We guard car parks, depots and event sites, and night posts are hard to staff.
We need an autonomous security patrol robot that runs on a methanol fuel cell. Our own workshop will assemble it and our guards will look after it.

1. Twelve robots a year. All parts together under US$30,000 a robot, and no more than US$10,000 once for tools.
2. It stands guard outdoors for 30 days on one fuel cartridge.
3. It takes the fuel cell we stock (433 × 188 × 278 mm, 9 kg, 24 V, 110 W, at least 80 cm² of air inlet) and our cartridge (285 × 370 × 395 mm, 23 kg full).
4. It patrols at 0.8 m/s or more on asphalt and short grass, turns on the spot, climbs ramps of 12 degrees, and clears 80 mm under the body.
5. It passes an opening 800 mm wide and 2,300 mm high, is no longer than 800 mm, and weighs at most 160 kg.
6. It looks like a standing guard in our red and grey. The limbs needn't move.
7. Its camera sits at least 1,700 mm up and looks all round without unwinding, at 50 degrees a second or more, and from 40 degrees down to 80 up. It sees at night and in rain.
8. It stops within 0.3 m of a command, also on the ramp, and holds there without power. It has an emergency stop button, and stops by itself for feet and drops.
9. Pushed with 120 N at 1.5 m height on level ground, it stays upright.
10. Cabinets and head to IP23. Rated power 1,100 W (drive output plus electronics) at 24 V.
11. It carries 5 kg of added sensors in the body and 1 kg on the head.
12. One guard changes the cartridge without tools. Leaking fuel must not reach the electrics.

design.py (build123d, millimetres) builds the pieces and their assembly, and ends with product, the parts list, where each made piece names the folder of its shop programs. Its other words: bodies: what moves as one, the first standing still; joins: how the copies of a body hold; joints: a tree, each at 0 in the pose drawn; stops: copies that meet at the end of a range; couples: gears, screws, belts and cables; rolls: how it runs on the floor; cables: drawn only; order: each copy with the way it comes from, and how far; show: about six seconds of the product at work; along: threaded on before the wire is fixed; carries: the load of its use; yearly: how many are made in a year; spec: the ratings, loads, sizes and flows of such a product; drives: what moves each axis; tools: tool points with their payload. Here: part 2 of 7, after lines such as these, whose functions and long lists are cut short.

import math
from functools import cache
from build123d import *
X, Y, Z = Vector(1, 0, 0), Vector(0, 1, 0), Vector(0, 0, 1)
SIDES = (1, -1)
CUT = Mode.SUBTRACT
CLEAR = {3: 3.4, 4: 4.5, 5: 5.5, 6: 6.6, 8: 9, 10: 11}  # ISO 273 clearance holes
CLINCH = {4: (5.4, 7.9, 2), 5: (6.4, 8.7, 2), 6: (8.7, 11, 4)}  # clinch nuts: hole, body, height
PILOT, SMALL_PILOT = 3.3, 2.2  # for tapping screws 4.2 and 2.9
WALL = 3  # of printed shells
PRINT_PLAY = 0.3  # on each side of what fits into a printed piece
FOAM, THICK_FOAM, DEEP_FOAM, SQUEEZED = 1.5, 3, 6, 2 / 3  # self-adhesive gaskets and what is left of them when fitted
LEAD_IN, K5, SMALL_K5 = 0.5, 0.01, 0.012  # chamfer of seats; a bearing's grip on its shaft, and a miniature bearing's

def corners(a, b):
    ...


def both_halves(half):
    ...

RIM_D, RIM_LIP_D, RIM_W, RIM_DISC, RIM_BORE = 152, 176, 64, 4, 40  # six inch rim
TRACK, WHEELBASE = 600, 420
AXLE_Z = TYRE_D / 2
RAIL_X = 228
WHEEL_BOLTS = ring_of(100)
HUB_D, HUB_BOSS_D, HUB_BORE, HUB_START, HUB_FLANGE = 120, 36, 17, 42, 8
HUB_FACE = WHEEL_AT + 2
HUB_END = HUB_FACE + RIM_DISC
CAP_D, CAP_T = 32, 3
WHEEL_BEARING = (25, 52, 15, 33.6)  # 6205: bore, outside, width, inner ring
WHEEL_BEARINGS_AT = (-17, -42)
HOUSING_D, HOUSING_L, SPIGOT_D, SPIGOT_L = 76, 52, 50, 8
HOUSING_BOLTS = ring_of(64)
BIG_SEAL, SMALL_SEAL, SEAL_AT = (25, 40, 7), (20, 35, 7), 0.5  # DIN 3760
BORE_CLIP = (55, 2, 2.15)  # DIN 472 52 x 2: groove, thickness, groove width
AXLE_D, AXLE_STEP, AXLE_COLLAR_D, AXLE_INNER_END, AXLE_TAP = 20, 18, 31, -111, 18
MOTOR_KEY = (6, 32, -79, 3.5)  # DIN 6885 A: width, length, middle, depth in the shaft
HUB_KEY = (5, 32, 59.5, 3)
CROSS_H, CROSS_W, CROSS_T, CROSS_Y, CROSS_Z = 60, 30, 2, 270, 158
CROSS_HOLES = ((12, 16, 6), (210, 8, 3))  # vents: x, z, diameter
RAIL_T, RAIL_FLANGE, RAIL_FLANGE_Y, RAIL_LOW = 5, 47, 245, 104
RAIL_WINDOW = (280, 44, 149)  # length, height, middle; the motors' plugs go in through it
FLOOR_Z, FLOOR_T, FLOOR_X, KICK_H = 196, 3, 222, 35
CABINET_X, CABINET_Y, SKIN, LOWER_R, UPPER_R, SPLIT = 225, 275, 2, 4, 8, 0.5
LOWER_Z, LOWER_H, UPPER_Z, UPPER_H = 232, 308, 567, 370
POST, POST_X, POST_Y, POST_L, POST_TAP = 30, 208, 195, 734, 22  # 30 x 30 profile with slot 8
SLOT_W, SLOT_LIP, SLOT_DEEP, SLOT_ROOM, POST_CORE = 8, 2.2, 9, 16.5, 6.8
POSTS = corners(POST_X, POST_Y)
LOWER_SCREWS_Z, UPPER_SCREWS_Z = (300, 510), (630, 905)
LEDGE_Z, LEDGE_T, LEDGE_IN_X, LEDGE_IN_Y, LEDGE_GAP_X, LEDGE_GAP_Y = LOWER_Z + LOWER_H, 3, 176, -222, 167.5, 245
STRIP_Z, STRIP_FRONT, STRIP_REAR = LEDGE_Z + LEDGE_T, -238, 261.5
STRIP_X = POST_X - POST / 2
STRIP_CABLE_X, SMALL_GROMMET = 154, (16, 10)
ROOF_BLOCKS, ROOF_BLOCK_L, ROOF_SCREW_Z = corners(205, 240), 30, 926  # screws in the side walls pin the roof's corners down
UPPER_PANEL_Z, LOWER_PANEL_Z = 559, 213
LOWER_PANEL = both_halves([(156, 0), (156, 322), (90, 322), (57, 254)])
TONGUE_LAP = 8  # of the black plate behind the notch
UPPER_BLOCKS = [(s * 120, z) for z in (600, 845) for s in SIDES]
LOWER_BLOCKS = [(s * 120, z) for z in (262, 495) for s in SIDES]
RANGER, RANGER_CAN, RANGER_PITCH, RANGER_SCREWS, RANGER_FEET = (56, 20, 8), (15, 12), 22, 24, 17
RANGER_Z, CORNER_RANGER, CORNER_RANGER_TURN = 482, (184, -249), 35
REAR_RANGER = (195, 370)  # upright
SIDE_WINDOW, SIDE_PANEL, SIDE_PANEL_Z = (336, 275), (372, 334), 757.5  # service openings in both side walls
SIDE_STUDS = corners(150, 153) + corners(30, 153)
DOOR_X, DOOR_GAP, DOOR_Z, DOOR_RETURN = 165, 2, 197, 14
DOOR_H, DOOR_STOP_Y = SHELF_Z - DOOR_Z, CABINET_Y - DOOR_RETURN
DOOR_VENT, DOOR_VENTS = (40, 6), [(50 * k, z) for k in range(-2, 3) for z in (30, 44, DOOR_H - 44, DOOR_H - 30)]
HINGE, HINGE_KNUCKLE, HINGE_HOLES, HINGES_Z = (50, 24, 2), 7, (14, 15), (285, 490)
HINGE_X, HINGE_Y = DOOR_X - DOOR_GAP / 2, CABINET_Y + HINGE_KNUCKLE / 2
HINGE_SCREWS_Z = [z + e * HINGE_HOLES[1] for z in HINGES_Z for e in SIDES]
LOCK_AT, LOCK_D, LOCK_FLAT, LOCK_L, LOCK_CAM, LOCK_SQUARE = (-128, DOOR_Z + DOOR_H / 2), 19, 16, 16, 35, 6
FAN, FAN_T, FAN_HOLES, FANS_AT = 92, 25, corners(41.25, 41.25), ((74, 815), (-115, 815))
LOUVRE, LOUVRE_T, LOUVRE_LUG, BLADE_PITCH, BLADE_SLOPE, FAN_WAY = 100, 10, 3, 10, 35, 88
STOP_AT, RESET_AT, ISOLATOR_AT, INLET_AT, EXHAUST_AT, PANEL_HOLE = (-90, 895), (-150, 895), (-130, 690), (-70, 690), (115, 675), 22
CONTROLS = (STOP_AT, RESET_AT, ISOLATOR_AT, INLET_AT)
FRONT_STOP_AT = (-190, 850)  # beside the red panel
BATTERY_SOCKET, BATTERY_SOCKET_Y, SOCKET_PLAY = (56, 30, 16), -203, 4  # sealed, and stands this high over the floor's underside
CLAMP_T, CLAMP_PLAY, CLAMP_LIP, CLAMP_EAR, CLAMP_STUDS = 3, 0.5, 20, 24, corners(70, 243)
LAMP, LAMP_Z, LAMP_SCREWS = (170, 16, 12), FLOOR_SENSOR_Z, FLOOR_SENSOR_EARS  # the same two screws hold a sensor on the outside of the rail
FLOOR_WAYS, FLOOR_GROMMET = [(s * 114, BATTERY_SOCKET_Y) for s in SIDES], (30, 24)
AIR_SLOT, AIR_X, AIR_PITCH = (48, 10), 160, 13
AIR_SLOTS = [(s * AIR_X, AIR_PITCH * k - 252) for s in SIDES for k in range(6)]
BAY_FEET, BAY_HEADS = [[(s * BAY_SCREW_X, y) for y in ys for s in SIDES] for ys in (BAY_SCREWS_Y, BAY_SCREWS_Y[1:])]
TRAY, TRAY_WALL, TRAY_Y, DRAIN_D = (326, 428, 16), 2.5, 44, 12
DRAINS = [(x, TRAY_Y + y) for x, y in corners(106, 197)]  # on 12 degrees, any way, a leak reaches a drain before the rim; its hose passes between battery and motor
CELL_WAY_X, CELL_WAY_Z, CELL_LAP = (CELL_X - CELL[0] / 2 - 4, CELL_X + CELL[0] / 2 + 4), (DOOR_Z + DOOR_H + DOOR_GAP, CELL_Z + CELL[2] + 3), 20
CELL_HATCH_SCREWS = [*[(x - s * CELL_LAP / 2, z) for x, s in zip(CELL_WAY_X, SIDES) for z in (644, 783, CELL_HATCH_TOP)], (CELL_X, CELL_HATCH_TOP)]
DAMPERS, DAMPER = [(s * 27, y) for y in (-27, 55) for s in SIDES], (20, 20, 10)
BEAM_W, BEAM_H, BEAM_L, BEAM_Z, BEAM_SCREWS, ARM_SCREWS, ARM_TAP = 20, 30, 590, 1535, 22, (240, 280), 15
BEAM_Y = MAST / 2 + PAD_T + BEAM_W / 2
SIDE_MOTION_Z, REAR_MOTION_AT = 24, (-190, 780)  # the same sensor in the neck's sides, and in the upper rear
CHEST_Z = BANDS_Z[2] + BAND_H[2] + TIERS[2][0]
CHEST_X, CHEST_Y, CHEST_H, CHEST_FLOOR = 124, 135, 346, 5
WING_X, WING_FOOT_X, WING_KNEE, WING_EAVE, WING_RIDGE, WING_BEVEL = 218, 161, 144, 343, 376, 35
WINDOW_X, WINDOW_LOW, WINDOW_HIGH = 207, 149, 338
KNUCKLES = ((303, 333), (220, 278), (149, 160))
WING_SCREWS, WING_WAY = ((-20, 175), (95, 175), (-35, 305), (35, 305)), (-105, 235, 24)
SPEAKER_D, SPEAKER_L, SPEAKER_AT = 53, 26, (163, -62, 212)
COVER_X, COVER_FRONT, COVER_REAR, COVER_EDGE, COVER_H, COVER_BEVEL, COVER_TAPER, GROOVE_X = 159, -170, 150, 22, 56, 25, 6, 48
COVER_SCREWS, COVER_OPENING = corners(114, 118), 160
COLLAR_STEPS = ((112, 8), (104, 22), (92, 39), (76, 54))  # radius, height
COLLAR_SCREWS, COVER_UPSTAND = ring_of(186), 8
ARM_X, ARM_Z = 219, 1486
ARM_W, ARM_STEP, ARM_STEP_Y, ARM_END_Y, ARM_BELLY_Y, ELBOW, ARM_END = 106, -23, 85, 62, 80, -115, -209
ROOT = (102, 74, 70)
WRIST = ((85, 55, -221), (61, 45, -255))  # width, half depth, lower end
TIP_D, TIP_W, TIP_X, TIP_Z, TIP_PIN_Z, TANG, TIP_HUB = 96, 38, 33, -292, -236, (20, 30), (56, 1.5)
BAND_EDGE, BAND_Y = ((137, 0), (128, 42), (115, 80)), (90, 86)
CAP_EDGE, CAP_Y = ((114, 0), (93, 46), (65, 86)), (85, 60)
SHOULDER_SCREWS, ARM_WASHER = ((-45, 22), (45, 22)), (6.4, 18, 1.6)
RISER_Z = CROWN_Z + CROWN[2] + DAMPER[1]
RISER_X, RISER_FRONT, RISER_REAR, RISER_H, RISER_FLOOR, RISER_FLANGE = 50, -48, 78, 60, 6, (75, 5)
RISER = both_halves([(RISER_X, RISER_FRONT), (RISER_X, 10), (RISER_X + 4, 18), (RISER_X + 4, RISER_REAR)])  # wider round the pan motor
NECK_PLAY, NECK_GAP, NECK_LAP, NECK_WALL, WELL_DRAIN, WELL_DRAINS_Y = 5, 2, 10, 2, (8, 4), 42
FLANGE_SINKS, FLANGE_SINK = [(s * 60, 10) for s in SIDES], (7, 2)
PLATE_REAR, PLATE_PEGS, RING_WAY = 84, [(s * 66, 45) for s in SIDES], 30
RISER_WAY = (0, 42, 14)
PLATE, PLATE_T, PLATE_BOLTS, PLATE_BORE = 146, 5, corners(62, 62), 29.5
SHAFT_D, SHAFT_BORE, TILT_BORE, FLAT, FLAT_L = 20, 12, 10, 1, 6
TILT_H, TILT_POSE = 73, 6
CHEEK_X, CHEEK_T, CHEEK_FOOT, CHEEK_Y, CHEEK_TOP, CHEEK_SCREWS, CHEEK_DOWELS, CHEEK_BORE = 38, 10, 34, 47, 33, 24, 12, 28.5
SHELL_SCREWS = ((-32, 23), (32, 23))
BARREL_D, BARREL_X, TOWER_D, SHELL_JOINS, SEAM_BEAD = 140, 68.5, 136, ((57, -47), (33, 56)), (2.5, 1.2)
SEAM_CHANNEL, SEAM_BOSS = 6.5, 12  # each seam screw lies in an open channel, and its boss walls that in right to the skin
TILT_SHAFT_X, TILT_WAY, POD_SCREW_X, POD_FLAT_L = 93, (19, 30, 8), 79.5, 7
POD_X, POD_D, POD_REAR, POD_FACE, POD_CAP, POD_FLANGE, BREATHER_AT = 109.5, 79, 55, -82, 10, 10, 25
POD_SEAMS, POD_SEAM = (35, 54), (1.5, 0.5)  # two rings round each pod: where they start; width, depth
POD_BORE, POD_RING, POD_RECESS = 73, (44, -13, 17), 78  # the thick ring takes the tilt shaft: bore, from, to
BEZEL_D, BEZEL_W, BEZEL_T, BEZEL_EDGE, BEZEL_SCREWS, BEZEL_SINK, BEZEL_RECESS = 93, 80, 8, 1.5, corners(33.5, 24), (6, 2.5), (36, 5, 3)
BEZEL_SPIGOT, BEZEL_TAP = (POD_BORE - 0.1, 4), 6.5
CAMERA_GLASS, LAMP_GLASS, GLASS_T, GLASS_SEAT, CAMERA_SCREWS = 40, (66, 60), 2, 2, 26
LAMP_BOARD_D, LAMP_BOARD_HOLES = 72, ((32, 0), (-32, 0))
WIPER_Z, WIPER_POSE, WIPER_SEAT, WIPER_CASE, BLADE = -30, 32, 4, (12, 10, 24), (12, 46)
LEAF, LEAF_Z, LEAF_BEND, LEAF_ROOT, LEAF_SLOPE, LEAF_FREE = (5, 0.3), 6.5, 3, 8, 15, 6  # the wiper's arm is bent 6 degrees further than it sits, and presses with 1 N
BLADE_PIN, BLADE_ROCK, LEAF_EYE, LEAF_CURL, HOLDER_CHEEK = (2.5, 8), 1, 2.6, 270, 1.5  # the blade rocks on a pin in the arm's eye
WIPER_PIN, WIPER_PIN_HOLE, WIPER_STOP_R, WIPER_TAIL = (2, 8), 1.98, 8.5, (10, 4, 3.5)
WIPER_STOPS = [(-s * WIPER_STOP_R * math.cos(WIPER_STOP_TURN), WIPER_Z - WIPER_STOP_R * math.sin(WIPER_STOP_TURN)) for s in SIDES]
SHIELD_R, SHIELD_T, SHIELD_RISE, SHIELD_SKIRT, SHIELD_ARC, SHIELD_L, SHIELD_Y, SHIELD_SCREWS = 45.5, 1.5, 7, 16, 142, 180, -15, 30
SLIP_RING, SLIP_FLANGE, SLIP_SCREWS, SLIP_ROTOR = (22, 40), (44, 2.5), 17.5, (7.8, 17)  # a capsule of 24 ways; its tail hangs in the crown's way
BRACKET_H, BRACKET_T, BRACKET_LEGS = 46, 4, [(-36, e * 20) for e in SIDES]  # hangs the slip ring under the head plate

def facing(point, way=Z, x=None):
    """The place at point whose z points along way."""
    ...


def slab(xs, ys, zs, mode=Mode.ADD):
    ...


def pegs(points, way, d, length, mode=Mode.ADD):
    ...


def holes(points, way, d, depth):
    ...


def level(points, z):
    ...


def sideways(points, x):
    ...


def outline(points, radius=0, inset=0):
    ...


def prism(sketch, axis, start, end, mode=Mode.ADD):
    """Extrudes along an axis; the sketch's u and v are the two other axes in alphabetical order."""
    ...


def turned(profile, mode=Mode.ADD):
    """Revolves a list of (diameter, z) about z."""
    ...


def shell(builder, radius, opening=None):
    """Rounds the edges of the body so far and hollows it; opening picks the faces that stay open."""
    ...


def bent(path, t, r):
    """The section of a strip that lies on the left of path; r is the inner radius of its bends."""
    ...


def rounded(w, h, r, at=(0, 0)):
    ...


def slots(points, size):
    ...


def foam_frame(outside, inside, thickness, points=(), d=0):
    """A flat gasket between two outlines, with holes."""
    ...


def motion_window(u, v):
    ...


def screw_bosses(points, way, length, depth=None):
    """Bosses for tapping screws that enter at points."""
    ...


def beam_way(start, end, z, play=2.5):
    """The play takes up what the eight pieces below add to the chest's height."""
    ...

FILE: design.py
@cache
def make_right_wing():
    x, y, z = SPEAKER_AT
    front = [(CHEST_X, 0), (WING_FOOT_X, 0), (WING_X, WING_KNEE), (WING_X, WING_EAVE), (COVER_X + 1, WING_RIDGE), (COVER_X + 1, CHEST_H - 0.5), (CHEST_X, CHEST_H - 0.5)]
    side = both_halves([(CHEST_Y, 0), (CHEST_Y, WINDOW_HIGH + 2), (CHEST_Y - WING_BEVEL, WING_RIDGE + 1)])
    with BuildPart() as wing:
        prism(outline(front, 2), "y", -CHEST_Y, CHEST_Y)
        prism(outline(side), "x", CHEST_X, WING_X, Mode.INTERSECT)
        with BuildPart(mode=CUT):
            prism(outline(front, inset=WALL), "y", -CHEST_Y, CHEST_Y)
            prism(outline(side, inset=WALL), "x", CHEST_X, WING_X, Mode.INTERSECT)
        slab((CHEST_X + WALL, WINDOW_X), (-CHEST_Y, WALL - CHEST_Y), (WINDOW_LOW, WINDOW_HIGH), CUT)
        for low, high in KNUCKLES:  # knuckles along the window
            pegs([(WINDOW_X - 5, 10 - CHEST_Y, low)], Z, 10, high - low)
            slab((WINDOW_X - 5, WING_X - 1), (8 - CHEST_Y, 12 - CHEST_Y), (low, high))
        slab((CHEST_X + 1, WING_X - 1), (y + SPEAKER_L, y + SPEAKER_L + WALL), (z - 30, z + 30))  # speaker bracket
        pegs([(x, y + SPEAKER_L, z)], -Y, SPEAKER_D - 7, 8)
        holes([(x, y + SPEAKER_L, z)], -Y, SPEAKER_D - 13 + 2 * PRINT_PLAY, 8)
        holes([((CHEST_X + WING_FOOT_X) / 2, 0, 0)], Z, 6, WALL)  # drains the open window
        holes(sideways(WING_SCREWS, CHEST_X), X, CLEAR[4], WALL)
        holes(sideways(WING_SCREWS, WING_X), -X, 10, WALL)  # for the screwdriver
        holes(sideways([WING_WAY[:2]], CHEST_X), X, WING_WAY[2], WALL)
        beam_way(CHEST_X, WING_X, BEAM_Z - CHEST_Z)
    return wing.part


def make_left_wing():
    return mirror(make_right_wing(), Plane.YZ)


def make_chest_cover():
    side = [(COVER_FRONT, 0), (COVER_REAR, 0), (COVER_REAR, COVER_EDGE), (COVER_REAR - COVER_BEVEL, COVER_H), (COVER_FRONT + COVER_BEVEL, COVER_H), (COVER_FRONT, COVER_EDGE)]
    with BuildPart() as cover:
        prism(outline(side), "x", -COVER_X, COVER_X)
        prism(outline(both_halves([(COVER_X, 0), (COVER_X, COVER_EDGE), (COVER_X - COVER_TAPER, COVER_H)])), "y", COVER_FRONT, COVER_REAR, Mode.INTERSECT)
        shell(cover, 2.5)
        prism(rounded(2 * CHEST_X - 40, 2 * CHEST_Y - 20, 10), "z", 0, WALL, CUT)
        pegs([(0, 0, COVER_H)], Z, COVER_OPENING + 2 * WALL, COVER_UPSTAND)  # keeps out what seeps under the collar
        holes([(0, 0, COVER_H - WALL)], Z, COVER_OPENING, WALL + COVER_UPSTAND)
        holes(level(COLLAR_SCREWS, COVER_H), -Z, CLEAR[4], WALL)
        pegs(level(COVER_SCREWS, 0), Z, 15, COVER_H - 1)
        holes(level(COVER_SCREWS, 0), Z, CLEAR[4], WALL)
        holes(level(COVER_SCREWS, WALL), Z, 10, COVER_H)
        foot, head = COVER_FRONT, COVER_FRONT + COVER_BEVEL
        backing = outline([(foot + 1, COVER_EDGE - WALL), (foot + 1, COVER_EDGE), (head + 1, COVER_H - 1), (head + 14, COVER_H - 1), (foot + 12, COVER_EDGE - WALL)])
        groove = outline([(foot + 9, COVER_EDGE + 1), (head + 9, COVER_H + 1), (foot, COVER_H + 1), (foot, COVER_EDGE + 1)])
        for x in (GROOVE_X, -GROOVE_X):
            prism(backing, "x", x - 3 - WALL, x + 3 + WALL)
            prism(groove, "x", x - 3, x + 3, CUT)
    return cover.part


def riser_outline(grow=0.0):
    return outline(RISER, max(4 + grow, 1), -grow)


def make_collar():
    def steps(inset):
        points, low = [(0, 0)], 0
        for radius, high in COLLAR_STEPS:
            points += [(radius - inset, low), (radius - inset - 2, high - inset)]
            low = high - inset
        with BuildSketch() as section:
            add(outline([*points, (0, low)]))
            if not inset:
                fillet([v for v in section.vertices() if any(abs(v.X - radius + 2) < 0.01 for radius, _ in COLLAR_STEPS)], 5)
        return Plane.XZ * section.sketch

    upstand, top, (width, high) = RISER_Z - NECK_PLAY - CHEST_Z - CHEST_H - COVER_H, COLLAR_STEPS[-1][1], WELL_DRAIN
    floor, well, reach = upstand - NECK_LAP - NECK_PLAY, NECK_WALL + NECK_GAP, COLLAR_STEPS[0][0]
    with BuildPart() as walls:  # of the well and its four drains
        prism(riser_outline(well + WALL), "z", floor - WALL, top)
        for e in SIDES:
            prism(rounded(width + 2 * WALL, high + 2 * WALL, 2, (e * WELL_DRAINS_Y, floor + high / 2)), "x", -reach, reach)
        revolve(steps(0), Axis.Z, mode=Mode.INTERSECT)
    with BuildPart() as collar:
        revolve(steps(0), Axis.Z)
        revolve(steps(WALL + 0.5), Axis.Z, mode=CUT)
        add(walls.part)
        screw_bosses(level(COLLAR_SCREWS, 0), Z, COLLAR_STEPS[1][1] - 1, 14)
        prism(riser_outline(well), "z", floor, top, CUT)
        for e in SIDES:
            slab((-reach, reach), (e * WELL_DRAINS_Y - width / 2, e * WELL_DRAINS_Y + width / 2), (floor, floor + high), CUT)
        prism(riser_outline(-NECK_GAP), "z", floor, upstand)
        prism(riser_outline(-NECK_GAP - NECK_WALL), "z", 0, upstand, CUT)
    return collar.part


# Arms
def arm_barrel(low, high):
    with BuildSketch() as side:
        with BuildLine():
            for s in SIDES:
                ThreePointArc((s * ARM_END_Y, ARM_STEP), (s * ARM_BELLY_Y, ELBOW), (s * ARM_END_Y, ARM_END))
            for z in (ARM_STEP, ARM_END):
                Line((-ARM_END_Y, z), (ARM_END_Y, z))
        make_face()
        with Locations((0, (low + high) / 2)):
            Rectangle(4 * ARM_BELLY_Y, high - low, mode=Mode.INTERSECT)
    return side.sketch


@cache
def make_right_upper_arm():
    width, half, high = ROOT
    beam_z = BEAM_Z - ARM_Z
    with BuildPart() as arm:
        prism(arm_barrel(ELBOW, ARM_STEP), "x", 0, ARM_W)
        shell(arm, 2.5, lambda faces: faces.filter_by(Axis.Z))
        chamfer(arm.faces().sort_by(Axis.Z)[0].outer_wire().edges(), 1)
        with BuildPart() as step:
            slab((0, ARM_W + 1), (-ARM_STEP_Y, ARM_STEP_Y), (ARM_STEP, 0))
            shell(step, 2)
        slab((1, width), (-half, half), (-2, high))  # the root under the shoulder
        slab((1 + WALL, width - WALL), (WALL - half, half - WALL), (-WALL, high), CUT)
        slab((WALL + 2, ARM_W - WALL - 2), (6 - ARM_END_Y, ARM_END_Y - 6), (ARM_STEP, ARM_STEP + WALL), CUT)
        slab((1, width), (BEAM_Y - BEAM_W / 2 - 6, half), (beam_z - BEAM_H / 2 - 6, high))
        slab((0, width - WALL), (BEAM_Y - BEAM_W / 2 - PRINT_PLAY, BEAM_Y + BEAM_W / 2 + PRINT_PLAY), (beam_z - BEAM_H / 2 - 2 * PRINT_PLAY, beam_z + BEAM_H / 2), CUT)
        holes([(x - ARM_X, BEAM_Y, high) for x in ARM_SCREWS], -Z, CLEAR[6], high - beam_z)
        screw_bosses(sideways(SHOULDER_SCREWS, width), -X, 14)
    return arm.part


def make_left_upper_arm():
    return mirror(make_right_upper_arm(), Plane.YZ)


def make_forearm():
    (cuff_w, cuff_y, cuff_z), (wrist_w, wrist_y, wrist_z) = WRIST
    with BuildPart() as forearm:
        prism(arm_barrel(ARM_END, ELBOW), "x", 0, ARM_W)
        shell(forearm, 2.5, lambda faces: faces.sort_by(Axis.Z)[-1:])
        chamfer(forearm.faces().sort_by(Axis.Z)[-1].outer_wire().edges(), 1)
        for x in (WALL + PRINT_PLAY, ARM_W - 2 * WALL - PRINT_PLAY):  # bonding tongues
            slab((x, x + WALL), (-ARM_END_Y, ARM_END_Y), (ELBOW - 8, ELBOW + 10))
            slab((x - 1, x + WALL + 1), (-ARM_END_Y, ARM_END_Y), (ELBOW - 8, ELBOW - 2))
        prism(rounded(cuff_w - 1, 2 * cuff_y, 3, ((cuff_w + 1) / 2, 0)), "z", cuff_z, ARM_END)
        prism(rounded(wrist_w - 2, 2 * wrist_y, 3, ((wrist_w + 2) / 2, 0)), "z", wrist_z, cuff_z)
        slab((2 * WALL, cuff_w - WALL), (WALL - cuff_y, cuff_y - WALL), (cuff_z + WALL, ARM_END + WALL), CUT)
        slab((TIP_X - TANG[0] / 2 - PRINT_PLAY, TIP_X + TANG[0] / 2 + PRINT_PLAY), (-TANG[1] / 2 - PRINT_PLAY, TANG[1] / 2 + PRINT_PLAY), (wrist_z, ARM_END), CUT)
        for s in SIDES:
            slab((2 * WALL, wrist_w - WALL), (s * (TANG[1] / 2 + 4), s * (wrist_y - WALL)), (TIP_Z + TIP_D / 2 + 2, ARM_END), CUT)
        holes([(TIP_X - TIP_W / 2 - 0.5, 0, TIP_Z)], X, TIP_D + 1, TIP_W + 1)
        holes([(0, 0, TIP_PIN_Z)], X, 5 + PRINT_PLAY, wrist_w)
    return forearm.part


def make_arm_tip():
    pin = TIP_PIN_Z - TIP_Z
    with BuildPart() as tip:
        Cylinder(TIP_D / 2, TIP_W, rotation=(0, 90, 0))
        fillet(tip.edges().filter_by(GeomType.CIRCLE), 9)
        slab((-TANG[0] / 2, TANG[0] / 2), (-TANG[1] / 2, TANG[1] / 2), (0, pin + 8))
        for s in SIDES:  # the sunk hub of each side
            holes([(s * TIP_W / 2, 0, 0)], X * -s, *TIP_HUB)
        Cylinder(TIP_D / 2 - 5, TIP_W - 10, rotation=(0, 90, 0), mode=CUT)
        holes([(0, s * 9, 0) for s in SIDES], Z, 6, pin + 8)  # the powder runs out here
        holes([(-TANG[0], 0, pin)], X, 5 + PRINT_PLAY, 2 * TANG[0])
    return tip.part


def shoulder_body(edge, half_depths):
    high = edge[-1][1]
    with BuildSketch() as front:
        with BuildLine():
            ThreePointArc(*edge)
            Polyline(edge[-1], (1, high), (1, 0), edge[0])
        make_face()
    prism(front.sketch, "y", -half_depths[0] - 1, half_depths[0] + 1)
    prism(outline(both_halves([(half_depths[0], 0), (half_depths[1], high)])), "x", 0, edge[0][0] + 1, Mode.INTERSECT)


def make_shoulder_band():
    width, half, high = ROOT
    with BuildPart() as band:
        shoulder_body(BAND_EDGE, BAND_Y)
        shell(band, 2.5, lambda faces: faces.sort_by(Axis.Z)[-1:])
        slab((0, width + 0.3), (-half - 0.5, half + 0.5), (0, BAND_EDGE[-1][1]), CUT)
        pegs(sideways(SHOULDER_SCREWS, width), X, 14, BAND_EDGE[1][0] - width + 2)
        holes(sideways(SHOULDER_SCREWS, width), X, CLEAR[4], WALL)
        holes(sideways(SHOULDER_SCREWS, width + WALL), X, 9, BAND_EDGE[0][0])
    return band.part


def make_shoulder_cap():
    with BuildPart() as cap:
        shoulder_body(CAP_EDGE, CAP_Y)
        shell(cap, 2.5, lambda faces: faces.sort_by(Axis.Z)[:1])
        for s in SIDES:  # bonding tongues
            slab((8, CAP_EDGE[1][0]), (s * (CAP_Y[0] - 6), s * (BAND_Y[1] - WALL - PRINT_PLAY)), (-8, 4))
    return cap.part


# Head shells
def plate_outline(half, radius):
    return rounded(2 * half, half + PLATE_REAR, radius, (0, (PLATE_REAR - half) / 2))


def make_riser():
    (reach, thick), top = RISER_FLANGE, RISER_H - SQUEEZED * FOAM
    with BuildPart() as riser:
        prism(riser_outline(), "z", 0, top)
        prism(plate_outline(reach, 3), "z", RISER_H - thick, top)
        holes(level(FLANGE_SINKS, RISER_H - thick), Z, *FLANGE_SINK)
        prism(riser_outline(NECK_WALL), "z", -NECK_PLAY - NECK_LAP, WALL)  # the skirt
        prism(riser_outline(), "z", -NECK_PLAY - NECK_LAP, 0, CUT)
        prism(riser_outline(-WALL), "z", RISER_FLOOR, RISER_H, CUT)
        pegs(level(PLATE_BOLTS, top), Z, 11, RISER_H - top)  # these set the gasket's squeeze
        pegs(level(PLATE_PEGS, top), Z, 4 - PRINT_PLAY, 4)
        holes(level(PLATE_BOLTS, RISER_H), -Z, CLEAR[5], thick)
        holes(level(DAMPERS, 0), Z, CLEAR[6], RISER_FLOOR)
        holes([(0, 0, 0)], Z, RING_WAY, RISER_FLOOR)
        holes(level([RISER_WAY[:2]], 0), Z, RISER_WAY[2], RISER_FLOOR)
    return riser.part


def make_plate_gasket():
    with BuildPart() as gasket:
        add(foam_frame(plate_outline(PLATE / 2, 4), riser_outline(-WALL), FOAM, PLATE_BOLTS, 11.5))
        holes(level(PLATE_PEGS, 0), Z, 4, FOAM)
    return gasket.part


def make_ring_bracket():
    x, y = BRACKET_LEGS[0]
    with BuildPart() as bracket:
        prism(rounded(20 - x, 2 * y + 12, 6, (x / 2 + 4, 0)), "z", -BRACKET_T, 0)
        pegs(level(BRACKET_LEGS, -1), Z, 11.6, BRACKET_H + 1)
        holes(level(BRACKET_LEGS, -BRACKET_T), Z, 7.6, BRACKET_T + BRACKET_H - 5)
        holes(level(BRACKET_LEGS, 0), Z, CLEAR[4], BRACKET_H)
        holes([(0, 0, 0)], -Z, SLIP_RING[0] + 2 * PRINT_PLAY, BRACKET_T)
        holes([(0, s * SLIP_SCREWS, 0) for s in SIDES], -Z, SMALL_PILOT, BRACKET_T)
    return bracket.part


def tilt_shell_body(inset):
    with BuildPart() as body:
        pegs([(0, 0, -TILT_H)], Z, TOWER_D - 2 * inset, TILT_H)
        pegs([(0, 0, 0)], X, BARREL_D - 2 * inset, BARREL_X - inset)
        slab((0, BARREL_X - inset), (-BARREL_D, BARREL_D), (-TILT_H, BARREL_D), Mode.INTERSECT)
    return body.part


def seam_slots(joins, width):
    """From each seam screw outward through the skin."""
    with BuildSketch() as ways:
        for y, z in joins:
            SlotCenterPoint((1.1 * y, 1.1 * z), (y, z), width)
    return ways.sketch


def make_tilt_shell():
    """One half of the T-shaped housing. Turned half round it is the other, so each seam screw meets a pilot hole."""
    outside = CHEEK_X + CHEEK_T
    joins = [(s * y, z) for y, z in SHELL_JOINS for s in SIDES]
    with BuildPart() as bead:
        add(tilt_shell_body(-SEAM_BEAD[1]))
        slab((0, SEAM_BEAD[0]), (-BARREL_D, BARREL_D), (-TILT_H, BARREL_D), Mode.INTERSECT)
    with BuildPart() as half:
        add(tilt_shell_body(0))
        add(bead.part)
        with BuildPart(mode=CUT):
            add(tilt_shell_body(WALL))
            prism(seam_slots(joins, SEAM_BOSS), "x", 0, BARREL_X, CUT)
            holes(sideways(SHELL_SCREWS, outside), X, 13, BARREL_X)
            holes([(BARREL_X - 10, 0, 0)], X, SMALL_SEAL[1] + 10, 10)
        with BuildPart(mode=CUT):  # room for the seam's gasket; the screws draw the bosses together
            slab((0, SQUEEZED * FOAM / 2), (-BARREL_D, BARREL_D), (-TILT_H, BARREL_D))
            add(tilt_shell_body(WALL), mode=CUT)
        holes([(0, 0, -TILT_H)], Z, BARREL_D, SQUEEZED * THICK_FOAM)
        holes([(0, 0, 0)], X, SHAFT_D + 6, BARREL_X)
        holes([(BARREL_X, 0, 0)], -X, SMALL_SEAL[1] + PRINT_PLAY, SMALL_SEAL[2] + 0.5)
        prism(seam_slots(joins, SEAM_CHANNEL), "x", 10, BARREL_X + 10, CUT)  # open channels for the seam screws
        holes(sideways([(-y, z) for y, z in SHELL_JOINS], 0), X, CLEAR[3] - 0.2, 10)
        holes(sideways(SHELL_JOINS, 0), X, SMALL_PILOT, 10)
        holes(sideways(SHELL_SCREWS, outside), X, CLEAR[4], 8)
        holes(sideways(SHELL_SCREWS, outside + 8), X, 8, BARREL_X)
    return half.part


def make_seam_gasket():
    foot = THICK_FOAM - TILT_H
    with BuildPart() as gasket:
        with BuildSketch():
            for inset, mode in ((0.4, Mode.ADD), (WALL - 0.2, CUT)):
                with BuildSketch(mode=mode):
                    Circle(BARREL_D / 2 - inset)
                    Rectangle(TOWER_D - 2 * inset, -foot, align=(Align.CENTER, Align.MAX))
        extrude(amount=FOAM)
    return gasket.part


def make_foot_gasket():
    with BuildPart() as gasket:
        pegs([(0, 0, 0)], Z, TOWER_D, THICK_FOAM)
        holes([(0, 0, 0)], Z, TOWER_D - 2 * WALL - 2, THICK_FOAM)
    return gasket.part


def bezel_flats(start, end):
    for s in SIDES:
        slab((s * BEZEL_W / 2, s * BEZEL_D), (-BEZEL_D, BEZEL_D), (start, end), CUT)


POD_FRONT, POD_END, POD_SCREW = -POD_FACE, POD_CAP - POD_REAR, POD_SCREW_X - POD_X
POD_OUTSIDE = [(POD_D, POD_END), (POD_D, POD_FRONT - POD_FLANGE), (BEZEL_D, POD_FRONT - POD_FLANGE), (BEZEL_D, POD_FRONT)]
POD_INSIDE = [(POD_RECESS, POD_FRONT), (POD_RECESS, POD_FRONT - SQUEEZED * FOAM), (POD_BORE, POD_FRONT - SQUEEZED * FOAM), (POD_BORE, POD_RING[2]), (POD_RING[0], POD_RING[2]),
              (POD_RING[0], POD_RING[1]), (POD_BORE, POD_RING[1]), (POD_BORE, POD_END)]
POD_SHIELD_TAPS, POD_LEAD_IN = [(POD_D / 2, 0, s * SHIELD_SCREWS - SHIELD_Y) for s in SIDES], SHAFT_D + 3


def make_pod():
    """The camera's pod, looking along z; turned over, the lamp's. It carries their heat to the air."""
    with BuildPart() as pod:
        turned(POD_OUTSIDE + POD_INSIDE)
        bezel_flats(0, POD_FRONT)
        for start in POD_SEAMS:
            add(make_ring(POD_D - 2 * POD_SEAM[1], BEZEL_D, start, start + POD_SEAM[0]), mode=CUT)
        with Locations(facing((-POD_D / 2, 0, 0), -X)):
            CounterSinkHole(SHAFT_D / 2, POD_LEAD_IN / 2, POD_D / 2, 90)
        holes([(POD_SCREW, 0, 0)], Z, 6, POD_RING[2])
        holes(POD_SHIELD_TAPS, -X, 3, 5)
        holes([(0, -POD_D / 2, BREATHER_AT)], Y, 5, 5)
        holes([(x, -POD_D / 2, sum(POD_RING[1:]) / 2 + z) for x, z in corners(12, 9)], Y, 4, 9)  # blind, for added sensors under the camera's pod
        holes(level(BEZEL_SCREWS, POD_FRONT), -Z, 3, BEZEL_TAP)
    return pod.part


def make_pod_cap():
    with BuildPart() as cap:
        pegs([(0, 0, 0)], -Z, POD_D, POD_CAP)
        fillet(cap.edges().filter_by(GeomType.CIRCLE).sort_by(Axis.Z)[0], 6)
        pegs([(0, 0, 0)], Z, POD_BORE - PRINT_PLAY, 6)
        holes([(0, 0, 6)], -Z, POD_BORE - 2 * WALL, 6 + POD_CAP - WALL)
    return cap.part


def make_pod_gasket():
    return make_ring(POD_BORE, POD_RECESS, 0, FOAM)


BEZEL_BACK = -BEZEL_SPIGOT[1]
BEZEL_OUTSIDE = [(BEZEL_SPIGOT[0] - 2 * LEAD_IN, BEZEL_BACK), (BEZEL_SPIGOT[0], BEZEL_BACK + LEAD_IN), (BEZEL_SPIGOT[0], 0), (BEZEL_D, 0), (BEZEL_D, BEZEL_T - BEZEL_EDGE), (BEZEL_D - 2 * BEZEL_EDGE, BEZEL_T)]
CAMERA_EARS, GLASS_PLAY = [(s * CAMERA_SCREWS, 0) for s in SIDES], 0.15


def lamp_window(grow=0.0):
    with BuildSketch() as window:
        Circle(LAMP_GLASS[0] / 2 + grow)
        Rectangle(LAMP_GLASS[1] + 2 * grow, BEZEL_D, mode=Mode.INTERSECT)
        fillet(window.vertices(), 10 + grow)
    return window.sketch


def camera_window(grow=0.0):
    with BuildSketch() as window:
        Circle(CAMERA_GLASS / 2 + grow)
    return window.sketch


def bezel(window, taps):
    """The plate that shuts a pod, with a rebate for its window. It bears on the pod at z = 0, metal on metal."""
    with BuildPart() as plate:
        turned([(0, BEZEL_BACK), *BEZEL_OUTSIDE, (0, BEZEL_T)])
        bezel_flats(0, BEZEL_T)
        prism(window(-GLASS_SEAT), "z", BEZEL_BACK, BEZEL_T, CUT)
        prism(window(GLASS_PLAY), "z", BEZEL_T - GLASS_T, BEZEL_T, CUT)
        holes(level(BEZEL_SCREWS, 0), Z, CLEAR[3], BEZEL_T)
        holes(level(BEZEL_SCREWS, BEZEL_T), -Z, *BEZEL_SINK)
        holes(level(taps, BEZEL_BACK), Z, 3, BEZEL_TAP)
    return plate.part


def wiper_seat():
    return rounded(WIPER_CASE[0] + 0.2, WIPER_CASE[1] + 0.2, 1.6, (0, WIPER_Z))


def make_camera_bezel():
    with BuildPart() as plate:
        add(bezel(camera_window, CAMERA_EARS))
        prism(wiper_seat(), "z", BEZEL_BACK, WIPER_SEAT, CUT)  # for the N20 wiper motor
        holes([(0, WIPER_Z, 0)], Z, CLEAR[3], BEZEL_T)
        holes([(0, BEZEL_RECESS[0], BEZEL_T)], -Z, *BEZEL_RECESS[1:])
        holes(level(WIPER_STOPS, BEZEL_T), -Z, WIPER_PIN_HOLE, WIPER_PIN[1] / 2 + 1)
    return plate.part


def make_lamp_bezel():
    """The lamp board lies on its spigot, which takes the heat away."""
    return bezel(lamp_window, LAMP_BOARD_HOLES)


def make_sunshield():
    end = (math.cos(math.radians(SHIELD_ARC)), math.sin(math.radians(SHIELD_ARC)))
    with BuildSketch() as section:
        with BuildLine():
            for r in (SHIELD_R, SHIELD_R + SHIELD_T):
                CenterArc((0, SHIELD_RISE), r, 0, SHIELD_ARC)
                Line((r, SHIELD_RISE), (r, -SHIELD_SKIRT))
            Line((SHIELD_R, -SHIELD_SKIRT), (SHIELD_R + SHIELD_T, -SHIELD_SKIRT))
            Line(*[(r * end[0], SHIELD_RISE + r * end[1]) for r in (SHIELD_R, SHIELD_R + SHIELD_T)])
        make_face()
    with BuildPart() as shield:
        prism(section.sketch, "y", -SHIELD_L / 2, SHIELD_L / 2)
        holes([(SHIELD_R, s * SHIELD_SCREWS, 0) for s in SIDES], X, CLEAR[3], SHIELD_T)
    return shield.part


BLADE_MIDDLE, BLADE_PIN_Z = sum(BLADE) / 2, LEAF_Z - LEAF_EYE / 2


def make_wiper_hub():
    slope = math.tan(math.radians(LEAF_SLOPE))
    bend = LEAF_BEND + LEAF[1] * math.tan(math.radians(LEAF_SLOPE / 2))
    with BuildPart() as hub:
        pegs([(0, 0, 0)], Z, 10, LEAF_Z)
        prism(outline([(-6, 0), (6, 0), (6, 4.5), *[(2.5, 4.5), *[(x, LEAF_Z - (bend - x) * slope) for x in (2.5, -6)]]]), "y", -6, 6, Mode.INTERSECT)
        slab((-WIPER_TAIL[0], 0), (-WIPER_TAIL[1] / 2, WIPER_TAIL[1] / 2), (0, WIPER_TAIL[2]))
        with BuildPart(mode=CUT):  # for the motor's flatted shaft
            pegs([(0, 0, 0)], Z, 3.3, 4.2)
            slab((1.15, 2), (-2, 2), (0, 5), CUT)
    return hub.part

def make_wiper_arm():
    """A leaf spring, as fitted. Its eye bears on the blade's pin, so it passes a force but no moment."""
    (width, t), slope = LEAF, math.radians(LEAF_SLOPE)
    root = (LEAF_BEND - LEAF_ROOT * math.cos(slope), LEAF_Z + t - LEAF_ROOT * math.sin(slope))
    with BuildPart() as arm:
        prism(bent([(BLADE_MIDDLE, LEAF_Z + t), (LEAF_BEND, LEAF_Z + t), root], t, 5 * t), "y", -width / 2, width / 2)
        with BuildSketch(Plane.YZ.offset(BLADE_MIDDLE)), Locations((0, LEAF_Z + t / 2)):
            Rectangle(width, t)
        revolve(axis=Axis((BLADE_MIDDLE, 0, BLADE_PIN_Z), Y), revolution_arc=LEAF_CURL)
    return arm.part


def make_blade_holder():
    """Two cheeks take the pin, and keep the blade in line with the arm."""
    inside = LEAF[0] / 2 + PRINT_PLAY / 2
    with BuildPart() as holder:
        prism(rounded(7, BLADE_PIN_Z + 3, 1, (BLADE_MIDDLE, (BLADE_PIN_Z + 3) / 2)), "y", -inside - HOLDER_CHEEK, inside + HOLDER_CHEEK)
        slab(BLADE, (-inside, inside), (2.5, 2 * LEAF_Z), CUT)
        slab(BLADE, (-2, 2), (0, 2.5))
        holes([(BLADE_MIDDLE, -LEAF[0], BLADE_PIN_Z)], Y, BLADE_PIN[0] + PRINT_PLAY / 2, 2 * LEAF[0])
    return holder.part


# Chassis
def make_side_rail():
    low, top, end = RAIL_LOW - AXLE_Z, FLOOR_Z - AXLE_Z, CROSS_Y + CROSS_W / 2
    cross_low, cross_top = CROSS_Z - CROSS_H / 2 - AXLE_Z, CROSS_Z + CROSS_H / 2 - AXLE_Z
    with BuildPart() as rail:
        prism(outline(both_halves([(RAIL_FLANGE_Y, low), (end, cross_low), (end, cross_top)]), 3), "x", 0, RAIL_T)
        slab((0, RAIL_T), (-RAIL_FLANGE_Y - RAIL_T, RAIL_FLANGE_Y + RAIL_T), (top - 3 * RAIL_T, top), CUT)  # bend relief
        prism(bent([(RAIL_T, 0), (RAIL_T, top), (RAIL_T - RAIL_FLANGE, top)], RAIL_T, 1.5 * RAIL_T), "y", -RAIL_FLANGE_Y, RAIL_FLANGE_Y)
        prism(slots([(0, RAIL_WINDOW[2] - AXLE_Z)], RAIL_WINDOW[:2]), "x", 0, RAIL_T, CUT)
        for e in SIDES:
            holes([(0, e * LAMP_SCREWS, LAMP_Z - AXLE_Z)], X, CLEAR[4], RAIL_T)
            holes([(0, e * WHEELBASE / 2, 0)], X, SPIGOT_D + 0.4, RAIL_T)
            holes([(0, e * WHEELBASE / 2 + y, z) for y, z in HOUSING_BOLTS], X, CLEAR[6], RAIL_T)
            holes([(POST_X - RAIL_X, e * POST_Y, top)], -Z, CLEAR[8], RAIL_T)
    return rail.part


def make_cross_member():
    with BuildPart() as tube:
        prism(rounded(CROSS_W, CROSS_H, 2 * CROSS_T), "x", -RAIL_X, RAIL_X)
        prism(rounded(CROSS_W - 2 * CROSS_T, CROSS_H - 2 * CROSS_T, CROSS_T), "x", -RAIL_X, RAIL_X, CUT)
        for x, z, d in CROSS_HOLES:
            holes([(x, -CROSS_W / 2, z)], Y, d, CROSS_T)
    return tube.part


def make_floor():
    with BuildPart() as floor:
        prism(bent([(-CABINET_Y, KICK_H), (-CABINET_Y, 0), (CABINET_Y, 0), (CABINET_Y, KICK_H)], FLOOR_T, FLOOR_T), "x", -FLOOR_X, FLOOR_X)
        slab((-DOOR_X - DOOR_GAP, DOOR_X + DOOR_GAP), (DOOR_STOP_Y, CABINET_Y), (0, KICK_H), CUT)  # the doorway has no sill
        holes(level(POSTS, 0), Z, CLEAR[8], FLOOR_T)
        holes(level(BAY_FEET, 0), Z, CLINCH[5][0], FLOOR_T)
        holes(level(CLAMP_STUDS, 0), Z, 6, FLOOR_T)
        holes(level(FLOOR_WAYS, 0), Z, FLOOR_GROMMET[0], FLOOR_T)
        holes(level(DRAINS, 0), Z, DRAIN_D + 0.5, FLOOR_T)
        prism(rounded(BATTERY_SOCKET[0] + 2 * SOCKET_PLAY, BATTERY_SOCKET[1] + 2 * SOCKET_PLAY, 10, (0, BATTERY_SOCKET_Y)), "z", 0, FLOOR_T, CUT)
        prism(slots(AIR_SLOTS, AIR_SLOT), "z", 0, FLOOR_T, CUT)  # air comes in and rain runs out here
    return floor.part


def keyway(key):
    """A keyway to DIN 6885 A, on the +x side of a shaft."""
    width, length, middle, _ = key
    with BuildSketch() as slot:
        with Locations((0, middle)):
            SlotOverall(length, width, rotation=90)
    return slot.sketch


def stepped(steps, start):
    """The outside of a shaft as (diameter, z), from (diameter, end) of each step. Each step has its lead-in."""
    points = []
    for k, (d, end) in enumerate(steps):
        rises, falls = k == 0 or d > steps[k - 1][0], k == len(steps) - 1 or d > steps[k + 1][0]
        points += [(d - 2 * LEAD_IN, start), (d, start + LEAD_IN)] if rises else [(d, start)]
        points += [(d, end - LEAD_IN), (d - 2 * LEAD_IN, end)] if falls else [(d, end)]
        start = end
    return points


SEAT, HUB_SEAT = WHEEL_BEARING[0] + K5, HUB_BORE + 2 * K5  # the hub is a press fit, so its key can't hammer
AXLE_END = HUB_END - 1
AXLE = stepped([(AXLE_D - 0.02, WHEEL_BEARINGS_AT[1] - 1), (SEAT, WHEEL_BEARINGS_AT[1] + WHEEL_BEARING[2]), (AXLE_COLLAR_D, WHEEL_BEARINGS_AT[0]), (SEAT, AXLE_STEP), (AXLE_D + 1, HUB_START), (HUB_SEAT, AXLE_END)], AXLE_INNER_END)


def make_axle():
    with BuildPart() as axle:
        turned([(0, AXLE_INNER_END), *AXLE, (0, AXLE_END)])
        for key, d in ((MOTOR_KEY, AXLE_D), (HUB_KEY, HUB_BORE)):
            prism(keyway(key), "x", d / 2 - key[3], d, CUT)
        holes([(0, 0, AXLE_END)], -Z, 6, AXLE_TAP)
        holes([(0, 0, AXLE_INNER_END)], Z, 6, AXLE_TAP)
    return axle.part


HOUSING_OUTSIDE = stepped([(HOUSING_D, 0), (SPIGOT_D, SPIGOT_L)], -HOUSING_L)
HOUSING_SHOULDER, HOUSING_THROAT = WHEEL_BEARINGS_AT[0] + WHEEL_BEARING[2], 37


def make_bearing_housing():
    bore, seal = WHEEL_BEARING[1], BIG_SEAL[1]
    with BuildPart() as housing:
        turned([(bore + 2 * LEAD_IN, -HOUSING_L), *HOUSING_OUTSIDE, (seal + 2 * LEAD_IN, SPIGOT_L), (seal, SPIGOT_L - LEAD_IN), (seal, SEAL_AT), (HOUSING_THROAT, SEAL_AT),
                (HOUSING_THROAT, HOUSING_SHOULDER), (bore, HOUSING_SHOULDER), (bore, LEAD_IN - HOUSING_L)])
        holes([(0, 0, WHEEL_BEARINGS_AT[1])], -Z, BORE_CLIP[0], BORE_CLIP[2])
        holes(level(HOUSING_BOLTS, 0), -Z, CLEAR[6], HOUSING_L)
    return housing.part


HUB_OUTSIDE = stepped([(HUB_BOSS_D, HUB_FACE - HUB_FLANGE), (HUB_D, HUB_FACE), (RIM_BORE - 0.2, HUB_END)], HUB_START)
HUB_KEYWAY = HUB_BORE / 2 + 2.3  # DIN 6885


def make_hub():
    with BuildPart() as hub:
        turned([(HUB_BORE + 0.6, HUB_START), *HUB_OUTSIDE, (HUB_BORE, HUB_END), (HUB_BORE, HUB_START + 0.3)])
        slab((0, HUB_KEYWAY), (-HUB_KEY[0] / 2, HUB_KEY[0] / 2), (HUB_START, HUB_END), CUT)
        holes(level(WHEEL_BOLTS, HUB_FACE), -Z, 10, HUB_FLANGE)
    return hub.part


def make_end_washer():
    with BuildPart() as washer:
        pegs([(0, 0, 0)], Z, CAP_D, CAP_T)
        holes([(0, 0, 0)], Z, CLEAR[6], CAP_T)
    return washer.part


# Frame and cabinets
def post_section():
    half, room = POST / 2, SLOT_ROOM / 2
    side = [(half, -SLOT_W / 2), (half - SLOT_LIP, -SLOT_W / 2), (half - SLOT_LIP, -room), (half - 4.5, -room), (half - SLOT_DEEP, -3.75)]
    with BuildSketch() as section:
        RectangleRounded(POST, POST, 2)
        with PolarLocations(0, 4):
            add(outline(side + [(u, -v) for u, v in reversed(side)]), mode=CUT)
        Circle(POST_CORE / 2, mode=CUT)
    return section.sketch


def make_post():
    with BuildPart() as post:
        prism(post_section(), "z", 0, POST_L)
        holes([(0, 0, 0)], Z, 8, POST_TAP)
        holes([(0, 0, POST_L)], -Z, 8, POST_TAP)
    return post.part


def skin_holes(sides, y, heights, base):
    for s in sides:
        holes([(s * CABINET_X, y, z - base) for z in heights], X * -s, CLEAR[6], SKIN)


def front_skin(radius, high):
    prism(bent([(-CABINET_X, -SPLIT), (-CABINET_X, -CABINET_Y), (CABINET_X, -CABINET_Y), (CABINET_X, -SPLIT)], SKIN, radius), "z", 0, high)


def skirt(s, e):
    """Carries a side wall down past the floor's edge."""
    slab((s * (CABINET_X - SKIN), s * CABINET_X), (e * SPLIT, e * (CABINET_Y - LOWER_R - 2 * SKIN)), (FLOOR_Z + 1 - LOWER_Z, 0))


def tongue_way(lap=0):
    """The notch of the lower red panel, run on up to the ledge, from which its heights count."""
    (top_x, top), (low_x, low) = LOWER_PANEL[2:4]
    deep = LEDGE_Z - LOWER_PANEL_Z - low + lap
    return outline(both_halves([(low_x + lap, -deep), (low_x + lap + deep * (top_x - low_x) / (top - low), 0)]))


def make_lower_front():
    """Notched like its red panel, it passes round the upper panel's tongue: four screws and it comes off forward."""
    with BuildPart() as skin:
        front_skin(LOWER_R, LOWER_H)
        for s in SIDES:
            skirt(s, -1)
        skin_holes(SIDES, -POST_Y, LOWER_SCREWS_Z, LOWER_Z)
        holes([(x, -CABINET_Y, z - LOWER_Z) for x, z in LOWER_BLOCKS], Y, CLEAR[4], SKIN)
        prism(Pos(0, LOWER_H) * tongue_way(), "y", -CABINET_Y, SKIN - CABINET_Y, CUT)
    return skin.part


def make_tongue_plate():
    """Hangs from the ledge, shuts the notch and carries the middle ranger."""
    with BuildPart() as plate:
        prism(tongue_way(TONGUE_LAP), "y", 0, SKIN)
        holes([(s * RANGER_PITCH / 2, 0, RANGER_Z - LEDGE_Z) for s in SIDES], Y, RANGER_CAN[0] + 1, SKIN)
        holes([(s * RANGER_SCREWS, 0, RANGER_Z - LEDGE_Z) for s in SIDES], Y, CLEAR[3], SKIN)
    return plate.part


def rear_corner():
    with BuildPart() as skin:
        prism(bent([(CABINET_X, SPLIT), (CABINET_X, CABINET_Y), (DOOR_X, CABINET_Y)], SKIN, LOWER_R), "z", 0, LOWER_H)
        skirt(1, 1)
        skin_holes((1,), POST_Y, LOWER_SCREWS_Z, LOWER_Z)
        x, z = REAR_RANGER
        holes([(x, CABINET_Y, z - LOWER_Z + s * RANGER_PITCH / 2) for s in SIDES], -Y, RANGER_CAN[0] + 1, SKIN)
        holes([(x, CABINET_Y, z - LOWER_Z + s * RANGER_SCREWS) for s in SIDES], -Y, CLEAR[3], SKIN)
    return skin.part


def make_hinge_corner():
    with BuildPart() as skin:
        add(rear_corner())
        holes([(HINGE_X + HINGE_HOLES[0], CABINET_Y, z - LOWER_Z) for z in HINGE_SCREWS_Z], -Y, CLEAR[4], SKIN)
    return skin.part


def make_lock_corner():
    return mirror(rear_corner(), Plane.YZ)


def side_studs(s, e):
    """The studs of a side panel, in the front or the rear skin."""
    return [(s * CABINET_X, y, SIDE_PANEL_Z - UPPER_Z + z) for y, z in SIDE_STUDS if y * e > 0]


def roof_nut(s, e):
    """Where a screw pins the roof, in the front or the rear skin."""
    return [(s * CABINET_X, y, ROOF_SCREW_Z - UPPER_Z) for x, y in ROOF_BLOCKS if x * s > 0 and y * e > 0]


def side_windows(e):
    prism(rounded(*SIDE_WINDOW, 12, (0, SIDE_PANEL_Z - UPPER_Z)), "x", -CABINET_X, CABINET_X, CUT)
    for s in SIDES:
        holes(side_studs(s, e), X * -s, 4, SKIN)
        holes(roof_nut(s, e), X * -s, CLINCH[4][0], SKIN)


def make_side_panel():
    with BuildPart() as panel:
        prism(rounded(*SIDE_PANEL, 10), "z", 0, SKIN)
        holes(level(SIDE_STUDS, 0), Z, CLEAR[4], SKIN)
    return panel.part


def make_side_gasket():
    return foam_frame(rounded(*SIDE_PANEL, 10), rounded(*SIDE_WINDOW, 12), FOAM, SIDE_STUDS, CLEAR[5])


def make_upper_front():
    with BuildPart() as skin:
        front_skin(UPPER_R, UPPER_H)
        skin_holes(SIDES, -POST_Y, UPPER_SCREWS_Z, UPPER_Z)
        side_windows(-1)
        holes([(x, -CABINET_Y, z - UPPER_Z) for x, z in UPPER_BLOCKS], Y, CLEAR[4], SKIN)
        holes([(FRONT_STOP_AT[0], -CABINET_Y, FRONT_STOP_AT[1] - UPPER_Z)], Y, PANEL_HOLE + 0.3, SKIN)
    return skin.part


def rear_ways(fan, round_holes, y, base):
    """A fan's opening with its four screws, and holes by (places, diameter), in a sheet whose outer face lies at y."""
    x, z = fan
    for places, d in (([fan], FAN_WAY), ([(x + u, z + v) for u, v in FAN_HOLES], CLEAR[4]), *round_holes):
        holes([(u, y, v - base) for u, v in places], -Y, d, SKIN)


def cell_way(lap=0):
    """The opening for the fuel cell, or what laps over its sides and top. It is open to the doorway."""
    (left, right), (low, high) = CELL_WAY_X, CELL_WAY_Z
    with BuildSketch() as way:
        add(outline([(left - lap, low), (right + lap, low), (right + lap, high + lap), (left - lap, high + lap)]))
        fillet(way.vertices().group_by(Axis.Y)[-1], 10)
    return way.sketch


def make_upper_rear():
    with BuildPart() as skin:
        prism(bent([(CABINET_X, SPLIT), (CABINET_X, CABINET_Y), (-CABINET_X, CABINET_Y), (-CABINET_X, SPLIT)], SKIN, UPPER_R), "z", 0, UPPER_H)
        skin_holes(SIDES, POST_Y, UPPER_SCREWS_Z, UPPER_Z)
        side_windows(1)
        slab((-DOOR_X, DOOR_X), (CABINET_Y - SKIN, CABINET_Y), (0, CELL_WAY_Z[0] - UPPER_Z), CUT)
        prism(Pos(0, -UPPER_Z) * cell_way(), "y", CABINET_Y - SKIN, CABINET_Y, CUT)
        rear_ways(FANS_AT[1], [(CONTROLS, PANEL_HOLE + 0.3), (CELL_HATCH_SCREWS, CLINCH[4][0])], CABINET_Y, UPPER_Z)
        prism(motion_window(REAR_MOTION_AT[0], REAR_MOTION_AT[1] - UPPER_Z), "y", CABINET_Y - SKIN, CABINET_Y, CUT)
    return skin.part


def make_cell_hatch():
    """Carries the fuel cell's fan; its lower edge drips clear of the door."""
    with BuildPart() as hatch:
        prism(Pos(0, -UPPER_Z) * cell_way(CELL_LAP), "y", 0, SKIN)
        rear_ways(FANS_AT[0], [([EXHAUST_AT], SMALL_GROMMET[0]), (CELL_HATCH_SCREWS, CLEAR[4])], SKIN, UPPER_Z)
    return hatch.part


def make_cell_gasket():
    return foam_frame(Pos(0, -UPPER_Z) * cell_way(CELL_LAP), Pos(0, -UPPER_Z) * cell_way(), FOAM, [(x, z - UPPER_Z) for x, z in CELL_HATCH_SCREWS], CLEAR[5])


def make_louvre():
    """Sheds rain and keeps fingers from a fan; y points down."""
    drop = LOUVRE_T * math.tan(math.radians(BLADE_SLOPE))
    with BuildPart() as louvre:
        prism(rounded(LOUVRE, LOUVRE, 8), "z", 0, LOUVRE_T)
        with BuildPart(mode=CUT):
            pegs([(0, 0, 0)], Z, FAN_WAY, LOUVRE_T)
            for k in range(-4, 4):
                prism(Pos(BLADE_PITCH * k + 0.5, 0) * outline([(0, 0), (2, 0), (2 + drop, LOUVRE_T), (drop, LOUVRE_T)]), "x", -FAN_WAY, FAN_WAY, CUT)
        holes(level(FAN_HOLES, 0), Z, CLEAR[4], LOUVRE_LUG)
        holes(level(FAN_HOLES, LOUVRE_LUG), Z, 9, LOUVRE_T)
    return louvre.part


def make_door():
    """A folded pan; its four returns shut against floor, shelf and bay."""
    half, relief = DOOR_X - DOOR_GAP, 2 * SKIN + 1
    with BuildPart() as door:
        prism(bent([(half, -DOOR_RETURN), (half, 0), (-half, 0), (-half, -DOOR_RETURN)], SKIN, SKIN), "z", relief, DOOR_H - relief)
        prism(bent([(-DOOR_RETURN, 0), (0, 0), (0, DOOR_H), (-DOOR_RETURN, DOOR_H)], SKIN, SKIN), "x", relief - half, half - relief)
        with BuildSketch(Plane.XZ):
            with Locations(*[(HINGE_X - HINGE_HOLES[0], z - DOOR_Z) for z in HINGE_SCREWS_Z]):
                Circle(CLEAR[4] / 2)
            with BuildSketch(), Locations((LOCK_AT[0], LOCK_AT[1] - DOOR_Z)):
                Circle(LOCK_D / 2 + 0.1)
                Rectangle(2 * LOCK_D, LOCK_FLAT + 0.2, mode=Mode.INTERSECT)
            add(slots(DOOR_VENTS, DOOR_VENT))
        extrude(amount=SKIN, mode=CUT)
    return door.part


CORNER_RANGERS = [Location((s * CORNER_RANGER[0], CORNER_RANGER[1], STRIP_Z + RANGER[1] / 2), (0, 0, s * CORNER_RANGER_TURN)) for s in SIDES]
RANGER_FOOT_HOLES = [tuple((place * Pos(e * RANGER_FEET, 0, 0)).position)[:2] for place in CORNER_RANGERS for e in SIDES]


def post_notches(thickness):
    for x, y in POSTS:
        slab((math.copysign(STRIP_X - 0.3, x), math.copysign(CABINET_X, x)), (y - POST / 2 - 0.3, y + POST / 2 + 0.3), (0, thickness), CUT)


def make_ledge():
    rear = CABINET_Y - SKIN
    with BuildPart() as ledge:
        prism(rounded(2 * CABINET_X, CABINET_Y + rear, LOWER_R + SKIN, (0, -SKIN / 2)), "z", 0, LEDGE_T)
        prism(rounded(2 * LEDGE_IN_X, LEDGE_GAP_Y - LEDGE_IN_Y, 10, (0, (LEDGE_GAP_Y + LEDGE_IN_Y) / 2)), "z", 0, LEDGE_T, CUT)
        slab((-LEDGE_GAP_X, LEDGE_GAP_X), (0, rear), (0, LEDGE_T), CUT)
        post_notches(LEDGE_T)
        holes(level(RANGER_FOOT_HOLES, 0), Z, CLEAR[3], LEDGE_T)
    return ledge.part


def make_soffit():
    """Shuts the underside of the upper cabinet against fingers and spray."""
    with BuildPart() as soffit:
        prism(rounded(2 * (CABINET_X - SKIN - 1), 2 * (CABINET_Y - SKIN - 1), UPPER_R), "z", 0, SKIN)
        prism(rounded(2 * LEDGE_IN_X, 2 * CABINET_Y, 10, (0, LEDGE_IN_Y + CABINET_Y)), "z", 0, SKIN, CUT)
        post_notches(SKIN)
    return soffit.part
